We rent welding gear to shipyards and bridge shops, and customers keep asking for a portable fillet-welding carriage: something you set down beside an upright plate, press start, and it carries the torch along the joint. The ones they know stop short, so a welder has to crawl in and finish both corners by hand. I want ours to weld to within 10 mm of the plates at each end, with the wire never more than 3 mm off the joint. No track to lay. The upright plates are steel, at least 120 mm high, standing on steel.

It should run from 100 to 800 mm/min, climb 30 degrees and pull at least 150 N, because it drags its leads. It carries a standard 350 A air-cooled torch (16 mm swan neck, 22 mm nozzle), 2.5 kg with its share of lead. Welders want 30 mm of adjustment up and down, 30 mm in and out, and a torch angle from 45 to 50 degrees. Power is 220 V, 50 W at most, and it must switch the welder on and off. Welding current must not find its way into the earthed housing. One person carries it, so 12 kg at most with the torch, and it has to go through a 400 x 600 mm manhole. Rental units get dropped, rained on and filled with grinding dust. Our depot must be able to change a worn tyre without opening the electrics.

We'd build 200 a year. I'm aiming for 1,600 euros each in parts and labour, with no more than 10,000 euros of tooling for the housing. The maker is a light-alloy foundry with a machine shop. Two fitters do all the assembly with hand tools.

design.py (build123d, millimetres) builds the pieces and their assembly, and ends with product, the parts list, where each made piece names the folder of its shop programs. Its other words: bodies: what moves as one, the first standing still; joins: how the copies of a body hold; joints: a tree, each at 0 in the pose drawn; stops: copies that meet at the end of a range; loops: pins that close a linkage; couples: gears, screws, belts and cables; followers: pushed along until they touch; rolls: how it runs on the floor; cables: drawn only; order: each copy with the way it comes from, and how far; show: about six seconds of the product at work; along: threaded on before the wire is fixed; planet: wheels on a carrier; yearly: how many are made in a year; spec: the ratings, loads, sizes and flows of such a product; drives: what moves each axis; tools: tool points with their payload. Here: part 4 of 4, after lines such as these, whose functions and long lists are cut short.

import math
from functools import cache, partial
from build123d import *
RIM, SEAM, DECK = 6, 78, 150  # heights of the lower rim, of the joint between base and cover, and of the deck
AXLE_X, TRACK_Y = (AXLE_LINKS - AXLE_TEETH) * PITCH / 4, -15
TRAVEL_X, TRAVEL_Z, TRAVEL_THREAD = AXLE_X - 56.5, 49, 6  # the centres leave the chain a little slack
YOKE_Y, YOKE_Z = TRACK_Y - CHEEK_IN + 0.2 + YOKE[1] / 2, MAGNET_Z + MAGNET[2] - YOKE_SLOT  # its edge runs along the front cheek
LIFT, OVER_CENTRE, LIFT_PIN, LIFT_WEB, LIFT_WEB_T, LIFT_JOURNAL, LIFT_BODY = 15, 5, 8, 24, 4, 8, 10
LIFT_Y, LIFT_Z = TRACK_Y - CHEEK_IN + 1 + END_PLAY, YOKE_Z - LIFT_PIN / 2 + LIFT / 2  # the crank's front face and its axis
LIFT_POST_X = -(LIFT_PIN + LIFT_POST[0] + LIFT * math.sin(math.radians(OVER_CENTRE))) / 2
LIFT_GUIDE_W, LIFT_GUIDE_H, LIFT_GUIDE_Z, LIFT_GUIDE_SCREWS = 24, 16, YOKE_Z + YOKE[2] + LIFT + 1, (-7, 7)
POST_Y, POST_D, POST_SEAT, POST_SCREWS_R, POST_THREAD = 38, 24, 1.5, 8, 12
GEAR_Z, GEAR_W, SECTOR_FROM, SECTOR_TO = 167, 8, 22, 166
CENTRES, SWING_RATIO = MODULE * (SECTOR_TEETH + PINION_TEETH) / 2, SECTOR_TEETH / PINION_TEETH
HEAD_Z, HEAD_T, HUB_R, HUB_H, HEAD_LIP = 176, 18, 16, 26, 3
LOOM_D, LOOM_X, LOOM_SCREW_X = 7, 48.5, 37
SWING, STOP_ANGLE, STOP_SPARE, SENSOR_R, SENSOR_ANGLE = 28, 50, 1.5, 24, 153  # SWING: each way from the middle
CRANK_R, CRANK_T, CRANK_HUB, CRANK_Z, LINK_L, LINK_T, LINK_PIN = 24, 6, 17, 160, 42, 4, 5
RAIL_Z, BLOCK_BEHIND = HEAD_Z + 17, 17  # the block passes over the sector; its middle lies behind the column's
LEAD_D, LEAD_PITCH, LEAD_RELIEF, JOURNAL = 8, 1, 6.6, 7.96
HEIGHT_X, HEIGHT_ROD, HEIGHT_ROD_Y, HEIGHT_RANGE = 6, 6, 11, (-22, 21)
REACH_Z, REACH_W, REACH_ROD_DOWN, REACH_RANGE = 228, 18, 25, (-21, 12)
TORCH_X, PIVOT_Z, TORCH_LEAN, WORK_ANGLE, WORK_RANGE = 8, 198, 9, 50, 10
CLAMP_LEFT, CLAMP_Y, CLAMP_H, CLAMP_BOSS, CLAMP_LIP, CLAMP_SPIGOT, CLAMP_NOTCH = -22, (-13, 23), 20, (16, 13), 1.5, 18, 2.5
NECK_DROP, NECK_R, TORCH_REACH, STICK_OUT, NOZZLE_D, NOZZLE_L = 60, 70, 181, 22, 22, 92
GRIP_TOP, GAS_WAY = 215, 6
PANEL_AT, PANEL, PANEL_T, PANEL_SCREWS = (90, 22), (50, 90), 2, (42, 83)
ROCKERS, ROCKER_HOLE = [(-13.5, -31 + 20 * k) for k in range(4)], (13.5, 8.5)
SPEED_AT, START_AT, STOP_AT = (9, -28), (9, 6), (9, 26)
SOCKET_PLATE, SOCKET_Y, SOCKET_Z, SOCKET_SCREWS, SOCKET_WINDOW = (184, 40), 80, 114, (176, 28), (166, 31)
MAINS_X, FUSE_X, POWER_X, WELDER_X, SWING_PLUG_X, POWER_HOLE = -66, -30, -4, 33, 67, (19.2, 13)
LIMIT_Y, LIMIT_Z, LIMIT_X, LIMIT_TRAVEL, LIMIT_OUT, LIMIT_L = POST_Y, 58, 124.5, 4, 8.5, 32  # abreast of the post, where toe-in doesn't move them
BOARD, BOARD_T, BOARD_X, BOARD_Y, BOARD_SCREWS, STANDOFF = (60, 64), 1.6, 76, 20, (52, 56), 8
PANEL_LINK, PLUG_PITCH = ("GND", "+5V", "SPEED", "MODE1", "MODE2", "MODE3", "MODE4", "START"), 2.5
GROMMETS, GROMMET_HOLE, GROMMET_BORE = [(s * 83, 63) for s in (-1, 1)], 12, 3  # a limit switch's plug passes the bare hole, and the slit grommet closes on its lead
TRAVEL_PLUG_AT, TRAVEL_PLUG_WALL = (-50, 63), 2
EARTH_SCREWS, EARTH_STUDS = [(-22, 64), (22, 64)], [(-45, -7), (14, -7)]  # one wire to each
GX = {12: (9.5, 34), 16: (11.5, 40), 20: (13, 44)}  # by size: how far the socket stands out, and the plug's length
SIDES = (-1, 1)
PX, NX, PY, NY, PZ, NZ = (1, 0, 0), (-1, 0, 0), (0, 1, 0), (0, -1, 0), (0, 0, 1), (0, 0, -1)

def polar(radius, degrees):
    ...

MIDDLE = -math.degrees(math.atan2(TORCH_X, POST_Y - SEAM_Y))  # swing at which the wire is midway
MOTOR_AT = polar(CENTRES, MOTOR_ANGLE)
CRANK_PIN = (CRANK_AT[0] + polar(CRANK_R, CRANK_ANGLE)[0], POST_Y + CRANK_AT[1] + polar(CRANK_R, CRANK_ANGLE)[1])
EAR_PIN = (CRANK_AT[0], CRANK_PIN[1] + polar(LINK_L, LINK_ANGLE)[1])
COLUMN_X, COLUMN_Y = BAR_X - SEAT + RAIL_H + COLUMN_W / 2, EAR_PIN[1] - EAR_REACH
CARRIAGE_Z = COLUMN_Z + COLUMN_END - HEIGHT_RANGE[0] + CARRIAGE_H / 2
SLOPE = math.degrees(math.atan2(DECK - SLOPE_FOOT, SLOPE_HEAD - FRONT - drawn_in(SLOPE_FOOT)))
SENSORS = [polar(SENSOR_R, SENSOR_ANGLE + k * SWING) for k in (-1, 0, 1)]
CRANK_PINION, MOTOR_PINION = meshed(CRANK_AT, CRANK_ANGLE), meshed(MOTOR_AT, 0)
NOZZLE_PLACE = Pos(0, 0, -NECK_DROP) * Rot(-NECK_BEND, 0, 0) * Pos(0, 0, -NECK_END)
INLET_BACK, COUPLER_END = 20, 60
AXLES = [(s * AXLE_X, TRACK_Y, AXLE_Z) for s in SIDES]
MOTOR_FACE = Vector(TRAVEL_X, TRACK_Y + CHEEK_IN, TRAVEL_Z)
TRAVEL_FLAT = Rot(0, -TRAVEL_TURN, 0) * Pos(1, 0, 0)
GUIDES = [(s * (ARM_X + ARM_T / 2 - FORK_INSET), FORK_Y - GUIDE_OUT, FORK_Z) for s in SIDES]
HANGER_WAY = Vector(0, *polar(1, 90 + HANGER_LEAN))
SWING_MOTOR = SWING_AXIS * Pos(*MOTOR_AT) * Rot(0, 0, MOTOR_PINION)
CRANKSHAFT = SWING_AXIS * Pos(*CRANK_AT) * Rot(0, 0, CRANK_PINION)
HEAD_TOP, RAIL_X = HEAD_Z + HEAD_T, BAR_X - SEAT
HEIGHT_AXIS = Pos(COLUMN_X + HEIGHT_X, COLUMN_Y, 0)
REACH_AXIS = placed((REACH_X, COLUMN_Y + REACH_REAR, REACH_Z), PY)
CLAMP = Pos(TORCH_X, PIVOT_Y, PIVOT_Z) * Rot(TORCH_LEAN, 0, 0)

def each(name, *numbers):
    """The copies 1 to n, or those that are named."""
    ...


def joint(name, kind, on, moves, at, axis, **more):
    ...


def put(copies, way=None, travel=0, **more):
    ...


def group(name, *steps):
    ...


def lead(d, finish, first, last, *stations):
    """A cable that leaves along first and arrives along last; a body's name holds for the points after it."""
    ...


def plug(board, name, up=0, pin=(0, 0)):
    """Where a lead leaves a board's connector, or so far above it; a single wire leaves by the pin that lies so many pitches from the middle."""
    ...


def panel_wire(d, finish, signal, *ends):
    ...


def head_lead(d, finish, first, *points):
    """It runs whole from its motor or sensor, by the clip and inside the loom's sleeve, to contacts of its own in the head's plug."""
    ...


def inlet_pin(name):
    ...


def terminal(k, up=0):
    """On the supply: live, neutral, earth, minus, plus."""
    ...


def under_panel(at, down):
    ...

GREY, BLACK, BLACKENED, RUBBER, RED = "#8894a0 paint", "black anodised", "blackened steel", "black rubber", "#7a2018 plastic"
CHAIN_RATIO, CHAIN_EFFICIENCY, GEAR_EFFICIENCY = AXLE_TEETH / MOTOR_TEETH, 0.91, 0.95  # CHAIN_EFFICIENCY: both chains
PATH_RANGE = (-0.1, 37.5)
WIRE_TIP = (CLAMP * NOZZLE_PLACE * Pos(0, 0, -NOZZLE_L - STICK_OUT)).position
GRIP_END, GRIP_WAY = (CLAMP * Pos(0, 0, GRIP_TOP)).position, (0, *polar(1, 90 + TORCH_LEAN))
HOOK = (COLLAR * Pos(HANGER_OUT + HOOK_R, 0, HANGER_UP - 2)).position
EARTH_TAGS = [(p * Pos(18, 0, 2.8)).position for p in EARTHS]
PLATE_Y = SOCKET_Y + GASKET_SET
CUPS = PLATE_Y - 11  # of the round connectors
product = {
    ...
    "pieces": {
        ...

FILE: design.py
        # Screws in the running gear, the head and the slides, and all set screws, go in with medium threadlocker.
        **{name: {"bought": size, "finish": BLACKENED} for size, names in {
            "ISO4762 M3x12": ["Rail screw"], "ISO4762 M3x16": ["Crank guard screw"], "ISO4762 M3x30": ["Case screw"], "ISO4762 M4x12": ["Post screw"], "ISO4762 M5x8": ["Collar set screw"],
            "ISO4762 M5x16": ["Cover screw", "Timing screw"], "ISO4762 M5x20": ["Rail bar screw"], "ISO4762 M5x60": ["Cheek screw"], "ISO4017 M5x20": ["Shoe screw"],
            "ISO7380 M3x6": ["Board screw"], "ISO7380 M3x8": ["Foot screw", "Panel screw", "Socket plate screw"], "ISO7380 M4x8": ["Loom screw"],
            "ISO7380 M4x16": ["Travel motor screw"], "ISO7380 M4x25": ["Fork screw"], "ISO7380 M5x8": ["Earth screw", "Angle stop screw"], "ISO7380 M5x10": ["Pod screw", "Earth stud"],
            "ISO7380 M5x16": ["Arm screw", "Upright screw"], "ISO7380 M8x12": ["Post top screw"],
            "ISO10642 M3x5": ["Supply screw"], "ISO10642 M3x8": ["Belly screw", "Column screw"], "ISO10642 M3x10": ["Swing motor screw"], "ISO10642 M3x12": ["Guard screw"],
            "ISO10642 M4x14": ["Lever screw"], "ISO10642 M4x16": ["Tie screw", "Magnet screw", "Magnet guide screw", "Clamp cheek screw"], "ISO10642 M4x25": ["Reach block screw"],
            "ISO10642 M6x20": ["Bar screw"],
            "ISO4026 M3x4": ["Crank set screw"], "ISO4026 M4x4": ["Height set screw"], "ISO4026 M4x5": ["Sprocket set screw", "Reach set screw"], "ISO4026 M4x6": ["Crosspiece set screw"],
        }.items() for name in names},
    },
    "bodies": {
        "frame": ["Base-1"],
        **{body: [f"Axle-{k}", *sprockets, *[copy for name in ("Axle bearing inner ring", "Axle key", "Wheel hub", "Tyre", "Axle circlip") for copy in each(name, 2 * k - 1, 2 * k)]]
           for body, k, sprockets in (("left axle", 1, ["Axle sprocket-1", "Axle spacer-1"]), ("right axle", 2, each("Axle sprocket", 2, 3)))},
        "travel output": ["Travel motor shaft-1", "Motor sprocket-1", "Sprocket set screw-1"],
        "magnet crank": ["Magnet crank-1", "Magnet lever-1", "Lever pin-1", "Lever knob-1", "Lever screw-1"],
        "magnets": ["Magnet yoke-1", *each("Magnet", 4), *each("Magnet screw", 4), "Magnet post-1"],
        "left roller": ["Guide roller-1", "Roller bush-1"], "right roller": ["Guide roller-2", "Roller bush-2"],
        "head": ["Head-1", *each("Swing bearing outer ring", 2), "Outer spacer-1", "Head circlip-1", "Stop pin-1", *each("Swing sensor", 3), *each("Sensor nut", 3), "Swing motor-1",
                 *each("Swing motor screw", 4), "Gear guard-1", *each("Guard screw", 2), "Crank guard-1", *each("Crank guard screw", 2), "Motor case-1", *each("Case screw", 4),
                 "Loom clip-1", "Loom screw-1", *each("Crank bush", 2), "Rail bar-1", *each("Rail bar screw", 2), "Rail-1", *each("Rail screw", 3)],
        "swing output": ["Swing motor shaft-1", "Pinion key-1", "Pinion-1", "Pinion clip-1"],
        "crank": ["Crankshaft-1", "Crank key-1", "Pinion-2", "Crank-1", "Crank set screw-1", "Link screw-1"],
        "link": ["Link-1"],
        "column": ["Column-1", "Rail block-1", *each("Column screw", 4), *each("Height rod", 2), "Link screw-2"],
        "height screw": ["Height screw-1", "Height clip-1", "Brass collar-1", "Height knob-1", *each("Height set screw", 2)],
        "carriage": ["Carriage-1", "Reach block-1", *each("Reach block screw", 2), "Reach bush-1", *each("Height gib", 3), *each("Reach gib", 3)],
        "reach screw": ["Reach screw-1", "Reach knob-1", "Reach set screw-1"],
        "quill": ["Quill-1", "Reach rod-1", "Rod circlip-1", "Crosspiece-1", *each("Crosspiece set screw", 2), "Clamp cheek-1", *each("Clamp cheek screw", 2), "Angle stop screw-1"],
        "torch": ["Clamp-1", "Clamp washer-1", "Angle knob-1", "Wing screw-1", *each("Sleeve", 2), "Torch neck-1", "Nozzle-1", "Torch grip-1"],
        "speed knob": ["Speed spindle-1", "Speed knob-1"], "start cap": ["Start cap-1"], "stop cap": ["Stop cap-1"],
        "left plunger": ["Limit plunger-1", "Striker-1", "Striker nut-1"], "right plunger": ["Limit plunger-2", "Striker-2", "Striker nut-2"],
    },
    "joins": [
        ["Name plate-1", "Cover-1", "glue"], ["Wear strip-1", "Belly plate-1", "glue"], ["Power switch-1", "Socket plate-1", "snap"],
        *[[copy, wall, "snap"] for copies, wall in (  # a grommet is squeezed through its hole and holds by its lip
            (each("Mode switch", 4), "Panel-1"), (each("Grommet", 2), "Base-1")) for copy in copies],
        *[[f"Tyre-{k}", f"Wheel hub-{k}", "overmould"] for k in (1, 2, 3, 4)],
        *[[f"Axle bearing inner ring-{k}", f"Axle-{(k + 1) // 2}", "press"] for k in (1, 2, 3, 4)],
        *[[copy, seat, "press"] for copies, seat in (
            (each("Cover dowel", 2), "Base-1"), (["Cheek dowel-1", "Magnet bush-1"], "Cheek-1"), (["Cheek dowel-2", "Magnet bush-2", "Travel bush-1"], "Cheek-2"),
            (["Magnet post-1"], "Magnet yoke-1"), (["Lever pin-1"], "Magnet lever-1"), (["Hanger pin-1"], "Hanger collar-1"), (["Roller bush-1"], "Guide roller-1"), (["Roller bush-2"], "Guide roller-2"),
            (["Post dowel-1"], "Post-1"), (["Stop pin-1", *each("Crank bush", 2)], "Head-1"),
            (each("Height rod", 2), "Column-1"), (["Reach bush-1"], "Reach block-1"), (["Speed knob-1"], "Speed spindle-1")) for copy in copies],
    ],
    "joints": [
        joint("travel", "hinge", "frame", "right axle", AXLES[1], PY),
        joint("left axle", "hinge", "frame", "left axle", AXLES[0], PY),
        joint("travel output", "hinge", "frame", "travel output", MOTOR_FACE, PY),

        # The lever lies down at either end, where the magnets' pull or weight holds the crank past centre against the post.
        joint("magnet lever", "hinge", "frame", "magnet crank", (0, TRACK_Y, LIFT_Z), NY, range=(-OVER_CENTRE, 180 + OVER_CENTRE), holds_by="hand"),
        joint("magnets", "slide", "frame", "magnets", (LIFT_POST_X, YOKE_Y, LIFT_GUIDE_Z + LIFT_GUIDE_H / 2), PZ, range=(0, LIFT)),
        joint("left roller", "hinge", "frame", "left roller", GUIDES[0], PZ),
        joint("right roller", "hinge", "frame", "right roller", GUIDES[1], PZ),
        joint("swing", "hinge", "frame", "head", (0, POST_Y, HEAD_Z), PZ, range=(round(MIDDLE - SWING, 1), round(MIDDLE + SWING, 1))),
        joint("swing output", "hinge", "head", "swing output", (SWING_MOTOR * Pos(0, 0, GEAR_Z)).position, PZ),
        joint("crank", "hinge", "head", "crank", (CRANKSHAFT * Pos(0, 0, HEAD_Z)).position, PZ),
        joint("link", "hinge", "crank", "link", (*CRANK_PIN, CRANK_Z - LINK_T / 2), PZ),
        joint("path", "slide", "head", "column", (RAIL_X, COLUMN_Y + BLOCK_BEHIND, RAIL_Z), NY, range=PATH_RANGE),
        # The nozzle is the lowest point: the height goes right down at a flat work angle, and the angle goes steepest with the height up.
        # Slides and guide arms bring the wire to a fillet's root from 40 to 55 degrees; steeper angles serve lap and butt joints.
        joint("height screw", "hinge", "column", "height screw", (HEIGHT_AXIS * Pos(0, 0, CARRIAGE_Z)).position, NZ, range=[360 * mm / LEAD_PITCH for mm in HEIGHT_RANGE], after={"work angle": -WORK_RANGE}),
        joint("height", "slide", "column", "carriage", (HEIGHT_AXIS * Pos(0, 0, CARRIAGE_Z)).position, PZ, range=HEIGHT_RANGE, after={"work angle": -WORK_RANGE}),
        joint("reach screw", "hinge", "carriage", "reach screw", REACH_AXIS.position, PY, range=[360 * mm / LEAD_PITCH for mm in REACH_RANGE]),
        joint("reach", "slide", "carriage", "quill", REACH_AXIS.position, NY, range=REACH_RANGE),
        joint("work angle", "hinge", "quill", "torch", CLAMP.position, PX, range=(-WORK_RANGE, WORK_RANGE), after={"height screw": 360 * HEIGHT_RANGE[1] / LEAD_PITCH}, holds_by=["Clamp-1", "Clamp cheek-1"]),
        joint("speed", "hinge", "frame", "speed knob", under_panel(SPEED_AT, 0), PZ, range=(-150, 150), holds_by=["Speed spindle-1", "Speed pot-1"]),
        joint("start", "slide", "frame", "start cap", under_panel(START_AT, 0), NZ, range=(0, 1.5)),
        joint("stop", "slide", "frame", "stop cap", under_panel(STOP_AT, 0), NZ, range=(0, 1.5)),
        joint("left limit", "slide", "frame", "left plunger", (-LIMIT_X, LIMIT_Y, LIMIT_Z), PX, range=(0, LIMIT_TRAVEL)),
        joint("right limit", "slide", "frame", "right plunger", (LIMIT_X, LIMIT_Y, LIMIT_Z), NX, range=(0, LIMIT_TRAVEL)),
    ],
    "loops": [{"between": ["link", "column"], "at": (*EAR_PIN, CRANK_Z - LINK_T / 2), "axis": PZ}],
    "couples": [
        {"follows": "travel output", "drive": "travel", "between": ["Motor sprocket-1", "Axle sprocket-3"], "belt": "Motor chain-1"},
        {"follows": "left axle", "drive": "travel", "between": ["Axle sprocket-1", "Axle sprocket-2"], "belt": "Axle chain-1"},
        {"follows": "swing output", "drive": "swing", "ratio": SWING_RATIO, "between": ["Pinion-1", "Sector-1"], "planet": True},
        {"follows": "crank", "drive": "swing", "ratio": SWING_RATIO, "between": ["Pinion-2", "Sector-1"], "planet": True},
        {"follows": "height", "drive": "height screw", "ratio": LEAD_PITCH / 360, "between": ["Carriage-1", "Height screw-1"]},
        {"follows": "reach", "drive": "reach screw", "ratio": LEAD_PITCH / 360, "between": ["Quill-1", "Reach screw-1"]},
    ],
    "followers": [{"joint": "magnets", "between": ["Magnet yoke-1", "Magnet crank-1"], "toward": -1}],
    "stops": [
        *[{"joint": "magnet lever", "at": end, "between": ["Magnet crank-1", "Magnet post-1"]} for end in (-OVER_CENTRE, 180 + OVER_CENTRE)],
        *[{"joint": "height", "at": end, "between": ["Carriage-1", "Column-1"]} for end in HEIGHT_RANGE],
        {"joint": "reach", "at": REACH_RANGE[0], "between": ["Crosspiece-1", "Reach block-1"]},
        {"joint": "reach", "at": REACH_RANGE[1], "between": ["Rod circlip-1", "Reach block-1"]},
        *[{"joint": "work angle", "at": s * WORK_RANGE, "between": ["Clamp-1", "Angle stop screw-1"]} for s in SIDES],
    ],
    "rolls": {"along": PX, "wheels": [["left axle", "Tyre-1"], ["left axle", "Tyre-2"], ["travel", "Tyre-3"], ["travel", "Tyre-4"]], "driven_by": "travel"},
    "drives": [
        {"joint": "travel", "by": ["Travel motor-1", "Travel motor shaft-1"], "rated": round(4.6 * CHAIN_RATIO * CHAIN_EFFICIENCY, 1), "peak": 7, "speed": 8 * 6 / CHAIN_RATIO},  # 8 rpm at its rated torque
        {"joint": "swing", "by": ["Swing motor-1", "Swing motor shaft-1"], "rated": round(1.2 * SWING_RATIO * GEAR_EFFICIENCY, 1), "peak": 7.5, "speed": round(4 * 6 / SWING_RATIO, 1)},
    ],
    "tools": [{"on": "Nozzle-1", "at": WIRE_TIP, "payload_kg": 2.5}],
    # Rails: mains 220 V 0.5 A, by inlet, fuse and power switch to the supply. Earth, one wire to a tag: inlet to the socket plate, plate to the base, base to the supply.
    #   24 V 2.2 A from the supply to the driver board. The stop button (3 A, on its own lead) breaks the 24 V of both motor drivers and of the arc relay.
    #   5 V 0.5 A from the logic board's converter, for the controller and both encoders.
    # Travel motor (0.8 A, held to 1.0 A) and its encoder: driver U1, by the travel socket in the base's roof.
    # Swing motor (0.2 A, held to 0.3 A): driver U2; its encoder and the three sensors: logic board; all by the head socket (2 + 4 + 9 contacts) and the loom.
    # Limit switches: opto-coupled inputs of the logic board, through the grommets. Panel: logic board. No two sockets of the boards take the same plug.
    # Each lead between base and cover has a bight, and is 200 long or more; the earth strap is the longest. They are connected with the cover raised, and folded in.
    # Welder: the relay's dry contact, by the welder socket; its lead is tied along the mains lead, and drawn only as far as there
    # No brakes: worm and gearing hold. No fan: the castings carry the supply's heat out.
    "cables": [
        lead(14, RUBBER, GRIP_WAY, (-0.4, -1, 0), "torch", GRIP_END, (10, -135, 445), "frame", (10, -85, 486), HOOK, (17, 30, 486), (18, 58, 456), (12, 70, 425), (-13, 100, 372), (-52, 125, 314),
             (-101, 150, 248), (-157, 165, 195), (-211, 175, 138), (-300, 175, 64), (-386, 154, 8), (-423, 74, 7)),
        lead(8, RUBBER, PY, (-1, -0.7, 0), (MAINS_X, PLATE_Y + PANEL_T + COUPLER_END, SOCKET_Z), (MAINS_X - 8, 185, 95), (-110, 240, 20), (-170, 265, 4.5), (-259, 271, 4.5), (-372, 242, 4.5), (-482, 166, 4.5)),
        lead(5, RUBBER, PY, (-0.4, 0.6, -0.7), (WELDER_X, PLATE_Y + GX[16][1], SOCKET_Z), (15, 155, 108), (-45, 185, 90), (-88, 210, 62)),
        head_lead(LOOM_D, RED, NZ),
        head_lead(2.5, RED, (1, 0.7, 0), (MOTOR_AT[0] + 12.7, POST_Y + MOTOR_AT[1] + 8.9, 264), (45, 97, 254), (51, 104, 232), (50, 112, 208)),
        head_lead(2.5, "#c89424 plastic", (1, 0.7, 0), (MOTOR_AT[0] + 12.7, POST_Y + MOTOR_AT[1] + 8.9, 237), (42, 100, 231), (45, 110, 219), (48, 113, 204)),
        *[head_lead(2, RUBBER, PZ, (x, POST_Y + y, HEAD_Z + 24.8), (x + 1, POST_Y + y + 6, 209 + 2 * k), (-14, 92, 203 + 2 * k), (-5, 112, 203 + 2 * k), (38, 112, 203 + 2 * k)) for k, (x, y) in enumerate(SENSORS)],
        lead(2, "brown plastic", NY, PY, inlet_pin("live"), (MAINS_X, 50, SOCKET_Z + 5), (FUSE_X - 8, 46, SOCKET_Z + 2), (FUSE_X, PLATE_Y - 24, SOCKET_Z)),
        lead(2, "brown plastic", PX, PY, (FUSE_X + 5.2, PLATE_Y - 17, SOCKET_Z), (-17, 58, SOCKET_Z), (POWER_X - 2.5, PLATE_Y - 14, SOCKET_Z)),
        lead(2, "brown plastic", NY, NZ, (POWER_X + 2.5, PLATE_Y - 14, SOCKET_Z), (2, 45, 116), (4, -25, 116), (-6, -42, 116), (-20, -30, 116), (-30, 20, 117), terminal(0, 14), terminal(0)),
        lead(2, "blue plastic", NY, NZ, inlet_pin("neutral"), (-66, 45, 116), (-48, 10, 120), (-40, -35, 120), (-24, -48, 120), (-12, -30, 120), (-20, 20, 120), terminal(1, 16), terminal(1)),
        lead(2, "green plastic", NY, PZ, inlet_pin("earth"), (-58, 54, 110), (-48, 56, 98), (EARTH_STUDS[0][0], 70, 95), EARTH_TAGS[2]),
        lead(2, "green plastic", PX, PZ, EARTH_TAGS[1], (50, 63, 88), (42, 52, 108), (36, 25, 116), (36, -38, 116), (24, -56, 116), (10, -38, 116), (14, 30, 116), (15, 54, 106), (EARTH_STUDS[1][0], 70, 95), EARTH_TAGS[3]),
        lead(2, "green plastic", PX, NZ, EARTH_TAGS[0], (6, 60, 87), (0, 50, 106), terminal(2, 12), terminal(2)),
        *[lead(2, finish, PZ, NZ, terminal(k), terminal(k, 24 + k), (-35, 30 - k, 128 + k), plug(-1, "supply", 22, pin), plug(-1, "supply", 0, pin))
          for k, finish, pin in ((3, "black plastic", (0.8, 0)), (4, "red plastic", (-0.8, 0)))],
        lead(4.5, RUBBER, PZ, NZ, plug(-1, "travel"), plug(-1, "travel", 12), (-68, 22, 118), (-53, 56, 104), (*TRAVEL_PLUG_AT, SEAM + 9)),
        lead(4.5, RUBBER, NZ, PZ, (*TRAVEL_PLUG_AT, SEAM - GX[12][1]), (-48, 56, 30), (-44, 40, 27), (-44, 24, 27), (-52, 10, 23), (-66, 6, 24), (TRAVEL_X - 98, MOTOR_FACE.Y - 16.5, TRAVEL_Z - 14)),
        lead(3, RUBBER, PZ, PY, plug(-1, "swing"), plug(-1, "swing", 26), (-55, 10, 133), (-30, -34, 133), (20, -36, 133), (48, 10, 130), (60, 48, 119), (SWING_PLUG_X - 3, CUPS, SOCKET_Z)),
        lead(3, RUBBER, PZ, PY, plug(-1, "welder"), plug(-1, "welder", 24), (-66, 5, 129), (-40, -42, 129), (0, -44, 129), (24, 0, 128), (32, 50, 119), (WELDER_X, CUPS, SOCKET_Z)),
        lead(3, RED, PZ, PZ, plug(-1, "stop"), plug(-1, "stop", 22), (-78, 0, 125), (-50, -42, 125), (-10, -50, 125), (30, -44, 125), (62, -5, 120), (90, 42, 114), under_panel(STOP_AT, 23)),
        lead(4.5, "grey plastic", PZ, NZ, plug(-1, "logic"), plug(-1, "logic", 14), (0, BOARD_Y - 8, 124), plug(1, "driver", 14), plug(1, "driver")),
        lead(4, RUBBER, PZ, PY, plug(1, "head"), (BOARD_X, 40, 109), (72, 10, 112), (70, -40, 110), (58, -58, 106), (47, -38, 112), (56, 20, 118), (66, 52, SOCKET_Z), (SWING_PLUG_X + 2, CUPS, SOCKET_Z)),
        *[panel_wire(1.2, finish, signal, ((x + tag, y), down + 10), ((x + tag, y), down))
          for name, (x, y), down in zip(PANEL_LINK[3:], (*ROCKERS, START_AT), (16, 16, 16, 16, 23)) for tag, finish, signal in ((-2.5, "grey plastic", name), (2.5, "black plastic", "GND"))],
        panel_wire(3, "grey plastic", "SPEED", *[((SPEED_AT[0], SPEED_AT[1] + 14), down) for down in (18, 5.8)]),
        *[lead(GROMMET_BORE, RUBBER, PZ, (s, 0, 0), plug(1, name), plug(1, name, 10), *over, (x, y, SEAM + 14), (x, y, SEAM - 9), (s * 80, 55, 59), (s * 82, 42, LIMIT_Z), (s * (LIMIT_X - LIMIT_L), LIMIT_Y, LIMIT_Z))
          for s, name, (x, y), over in zip(SIDES, ("left", "right"), GROMMETS, ([(40, -8, 122), (-40, 0, 124), (-80, 52, 110)], [(84, 10, 114), (84, 52, 108)]))],
    ],
    "order": [
        put("Base-1"), put(each("Cover dowel", 2), PZ, 10), put(each("Grommet", 2), PZ, 10),
        put(["Limit switch-1", "Limit plunger-1"], NX, 40), put(["Limit switch-2", "Limit plunger-2"], PX, 40),
        put("Travel socket-1", PZ, 15), put("Travel socket nut-1", NZ, 15),
        group("magnet pack", put("Magnet yoke-1"), put("Magnet post-1", NZ, 45), put(each("Magnet", 4), NZ, 15), put(each("Magnet screw", 4), NZ, 25)),
        *[group(f"cheek {k}", put(f"Cheek-{k}"), put(f"Cheek dowel-{k}", PZ, 10), put(f"Magnet bush-{k}", way, 12)) for k, way in ((1, PY), (2, NY))],
        *[group(f"wheel {k}", put(f"Wheel hub-{k}"), put(f"Tyre-{k}", in_place="poured")) for k in (1, 2, 3, 4)],  # moulded on the primed hub in a press
        *[group(f"axle {k}", put(f"Axle-{k}"), *[put([f"Axle bearing inner ring-{n}", f"Axle bearing outer ring-{n}"], way, 60) for n, way in ((2 * k - 1, NY), (2 * k, PY))]) for k in (1, 2)],
        group("running gear",
              put("@cheek 2"), put("Travel bush-1", PY, 10), put(["Travel motor-1", "Travel motor shaft-1"], NY, 35), put(each("Travel motor washer", 4), PY, 10), put(each("Travel motor screw", 4), PY, 20),
              put(each("Cheek tie", 2), NY, 10), put(each("Tie screw", 2, 4), PY, 20), put("@axle 1", NY, 60), put("@axle 2", NY, 60), put("Magnet crank-1", NY, 80),
              put("@cheek 1", NY, 60), put(each("Tie screw", 1, 3), NY, 20), put("@magnet pack", PZ, 65), put("Magnet guide-1", PZ, 30), put(each("Magnet guide screw", 2), NY, 20),
              put(each("Axle key", 4), PZ, 10),
              put(each("Axle sprocket", 2), NY, 50), put(["Axle spacer-1", "Axle sprocket-3"], PY, 50),
              put("Motor sprocket-1", PY, 20), put("Sprocket set screw-1", TRAVEL_FLAT.position, 8),
              put("Axle chain-1", in_place="opened"), put("Motor chain-1", in_place="opened"),  # each is closed with its joining link, and drawn as one rigid loop
              put("Chain shoe-1", NY, 15), put("Shoe washer-1", NY, 10), put("Shoe screw-1", NY, 25),
              *[put(f"@wheel {k}", way, 35) for k, way in ((1, NY), (2, PY), (3, NY), (4, PY))],
              put(each("Axle circlip", 1, 3), NY, 10), put(each("Axle circlip", 2, 4), PY, 10)),
        put("@running gear", NZ, 80), put(each("Cheek screw", 4), NZ, 65), put("Travel plug-1", NZ, 15),
        group("lever", put("Magnet lever-1"), put("Lever knob-1", PY, 10), put("Lever screw-1", NY, 20)), put("@lever", PY, 15), put("Lever pin-1", NZ, 20),
        group("supply", put("Power supply-1"), put(each("Supply foot", 2), NZ, 10), put(each("Supply screw", 4), NZ, 10)), put("@supply", PZ, 10), put(each("Foot screw", 4), PZ, 10),
        put(each("Standoff", 8), PZ, 10), put(["Driver board-1", "Logic board-1"], PZ, 30), put(each("Board screw", 8), PZ, 10),
        put(each("Earth washer", 2), PZ, 10), put(each("Earth tag", 2), PZ, 10), put(each("Earth screw", 2), PZ, 10),

        group("post", put("Post-1"), put("Post dowel-1", PZ, 25), put("Timing arm-1", PZ, 45), put("Sector spacer-1", PZ, 35), put("Sector-1", PZ, 40),
              put("Timing washer-1", PZ, 10), put("Timing screw-1", PZ, 20)),
        group("slides",
              put(["Rail-1", "Rail block-1"]), put("Rail bar-1", NX, 10), put("Rail screw-1", PX, 15), put(each("Rail screw", 2, 3), PX, 15, aside={"Rail block-1": (0, -42, 0)}),
              put("Column-1", PX, 10), put(each("Column screw", 4), PX, 30), put("Carriage-1", PX, 25), put(each("Height rod", 2), PZ, 95), put(each("Height gib", 3), PX, 15),
              put("Height screw-1", PZ, 95), put("Height clip-1", PY, 10), put("Brass collar-1", PZ, 30), put("Height set screw-1", PY, 8),
              group("reach slide", put("Reach block-1"), put("Reach bush-1", PY, 10), put("Reach screw-1", NY, 85), put("Reach knob-1", PY, 15), put("Reach set screw-1", PX, 8)),
              put("@reach slide", PX, 10), put(each("Reach block screw", 2), PX, 30), put("Height knob-1", PZ, 15), put("Height set screw-2", PY, 8), put("Quill-1", NY, 40),
              group("crosspiece", put("Crosspiece-1"), put("Clamp cheek-1", NY, 10), put(each("Clamp cheek screw", 2), PY, 20), put("Reach rod-1", PY, 15), put("Crosspiece set screw-2", NX, 10)),
              put("@crosspiece", NY, 50), put("Crosspiece set screw-1", NX, 10), put("Rod circlip-1", PY, 10), put(each("Reach gib", 3), PX, 8),
              put("Clamp-1", NX, 15), put("Angle stop screw-1", PZ, 12), put("Clamp washer-1", PX, 10), put("Angle knob-1", PX, 30)),
        group("swing unit",
              put("Head-1"), put(["Swing bearing inner ring-2", "Swing bearing outer ring-2"], NZ, 30), put(["Inner spacer-1", "Outer spacer-1"], NZ, 25),
              put(["Swing bearing inner ring-1", "Swing bearing outer ring-1"], NZ, 15), put("Head circlip-1", NZ, 10),
              put(["Stop pin-1", "Crank bush-1"], NZ, 12), put("Crank bush-2", PZ, 10),
              put("Motor case-1", PZ, 10), put(each("Case screw", 4), PZ, 35), put(["Swing motor-1", "Swing motor shaft-1"], PZ, 55), put(each("Swing motor screw", 4), NZ, 15),
              put("Pinion key-1", (*polar(1, MOTOR_PINION), 0), 5), put("Pinion-1", NZ, 15), put("Pinion clip-1", (*polar(1, MOTOR_PINION + 90), 0), 10),
              put("Crankshaft-1", PZ, 40), put("Crank key-1", (*polar(1, CRANK_PINION), 0), 5), put("Pinion-2", NZ, 20),
              put("@post", NZ, 40), put("Post washer-1", PZ, 10), put("Post top screw-1", PZ, 15),
              put("Gear guard-1", NZ, 15), put(each("Guard screw", 2), NZ, 15), put("Crank-1", NZ, 10), put("Crank set screw-1", (*polar(-1, CRANK_PINION), 0), 8),
              put(each("Swing sensor", 3), PZ, 25), put(each("Sensor nut", 3), PZ, 10), put("Loom clip-1", PY, 10), put("Loom screw-1", PY, 12),
              put("@slides", path=[(0, -6, 0), (0, -40, 0)]), put(each("Rail bar screw", 2), NX, 25), put("Link-1", NZ, 10), put(each("Link screw", 2), NZ, 15),
              put("Crank guard-1", NZ, 25), put(each("Crank guard screw", 2), NZ, 25)),
        group("panel",
              put("Panel-1"), put(each("Mode switch", 4), PZ, 20), put(["Speed pot-1", "Speed spindle-1"], NZ, 20), put("Pot nut-1", PZ, 15), put("Speed knob-1", PZ, 15),
              put(["Start button-1", "Start cap-1"], PZ, 30), put(["Stop button-1", "Stop cap-1"], PZ, 30), put(each("Button nut", 2), NZ, 25)),
        group("socket plate",
              put("Socket plate-1"), put(each("Earth stud", 2), PY, 10), put(each("Earth washer", 3, 4), NY, 10), put(each("Earth tag", 3, 4), NY, 10), put(each("Earth nut", 2), NY, 10),
              put(["Welder socket-1", "Head socket-1"], NY, 15), put(["Welder socket nut-1", "Head socket nut-1"], PY, 15),
              put("Mains socket-1", PY, 25), put("Mains socket nut-1", NY, 25), put(["Fuse holder-1", "Power switch-1"], PY, 30), put("Fuse holder nut-1", NY, 30)),
        group("cover",
              put("Cover-1"), put("Name plate-1", (0, *polar(1, 90 + SLOPE)), 10), put("Panel gasket-1", PZ, 10), put("@panel", PZ, 30), put(each("Panel screw", 4), PZ, 10),
              put("Socket gasket-1", PY, 10), put("@socket plate", PY, 30), put(each("Socket plate screw", 4), PY, 10), put("@swing unit", PZ, 30), put(each("Post screw", 4), NZ, 80)),
        put("@cover", PZ, 40), put(each("Cover screw", 4), NZ, 90),  # on a bead of sealing paste round the rim and the screw holes
        group("belly", put("Belly plate-1"), put("Wear strip-1", PZ, 10)), put("@belly", NZ, 15), put(each("Belly screw", 4), NZ, 12),
        put(each("Pod plate", 2), NY, 10), put(each("Pod screw", 6), NY, 15),
        *[step for k, way in ((1, NX), (2, PX)) for step in (
            group(f"guide {k}", put(f"Guide arm-{k}"), put(f"Heat break-{k}", NY, 10), put(f"Roller fork-{k}", NY, 10), put(f"Insulating bush-{k}", NY, 30), put(f"Fork screw-{k}", NY, 50),
                  group(f"roller {k}", put(f"Guide roller-{k}"), put(f"Roller bush-{k}", PZ, 15)), put(f"@roller {k}", NY, 30), put(f"Roller pin-{k}", PZ, 25), put(f"Roller clip-{k}", PY, 10)),
            put(f"@guide {k}", way, 20), put(each("Arm washer", 2 * k - 1, 2 * k), way, 10), put(each("Arm screw", 2 * k - 1, 2 * k), way, 20),
            group(f"striker {k}", put(f"Striker-{k}"), put(f"Striker nut-{k}", -Vector(way), 20)), put(f"@striker {k}", way, 20))],
        group("hanger", put("Hanger collar-1"), put("Hanger-1", HANGER_WAY, 20), put("Hanger pin-1", NX, 20)),
        group("handle", put("Handle bar-1"), put("@hanger", NX, 35), put("Collar set screw-1", -HANGER_WAY, 10),
              put("Upright-1", NX, 10), put("Bar screw-1", NX, 25), put("Upright-2", PX, 10), put("Bar screw-2", PX, 25)),
        put("@handle", PZ, 55), put(each("Upright screw", 2), NX, 20), put(each("Upright screw", 3, 4), PX, 20),
        group("torch", put("Torch neck-1"), put("Torch grip-1", GRIP_WAY, 20), put("Nozzle-1", WIRE_TIP - (CLAMP * NOZZLE_PLACE).position, 95), put("Sleeve-1", PX, 15), put("Sleeve-2", NX, 15)),
        put("@torch", path=[(-CLAMP_LIP - 0.15, 0, 0), (0, *polar(-40, TORCH_LEAN))]), put("Wing screw-1", NX, 30),
        put(["Mains plug-1", "Welder plug-1", "Head plug-1"], PY, 15),
    ],
    "show": [
        {"move": {"swing": -29}, "seconds": 1},
        {"move": {"swing": 0}, "seconds": 1.5, "steady": True},
        {"move": {"travel": 360}, "seconds": 2.5, "steady": True},
        {"move": {"swing": 26}, "seconds": 1.5, "steady": True},
        {"move": {"magnet lever": 180 + OVER_CENTRE}, "seconds": 1},
    ],
    "spec": {
        "grams": 9300,
        "volts": 220, "watts": 50,
        "loads": [
            {"on": "Handle bar-1", "newtons": 450, "way": PZ},  # its weight and the magnets' pull, should the lever be forgotten
            {"on": "Hanger-1", "newtons": 25, "way": NZ, "at": HOOK}, {"on": "Torch grip-1", "newtons": 25, "way": NZ},
        ],
        "work": [
            {"drive": "magnet lever", "by": "hand", "out": "magnets", "travel": LIFT, "newtons": 340},
            {"drive": "height screw", "by": "hand", "out": "height", "travel": HEIGHT_RANGE[1] - HEIGHT_RANGE[0], "newtons": 25},
            {"drive": "reach screw", "by": "hand", "out": "reach", "travel": REACH_RANGE[1] - REACH_RANGE[0], "newtons": 25},
        ],
        "flows": [{"of": "shielding gas", "bar": 0.2, "in": (CLAMP * Pos(0, 0, GRIP_TOP - 3)).position, "out": (CLAMP * NOZZLE_PLACE * Pos(6, 0, 3 - NOZZLE_L)).position, "bore": 3}],
    },
}
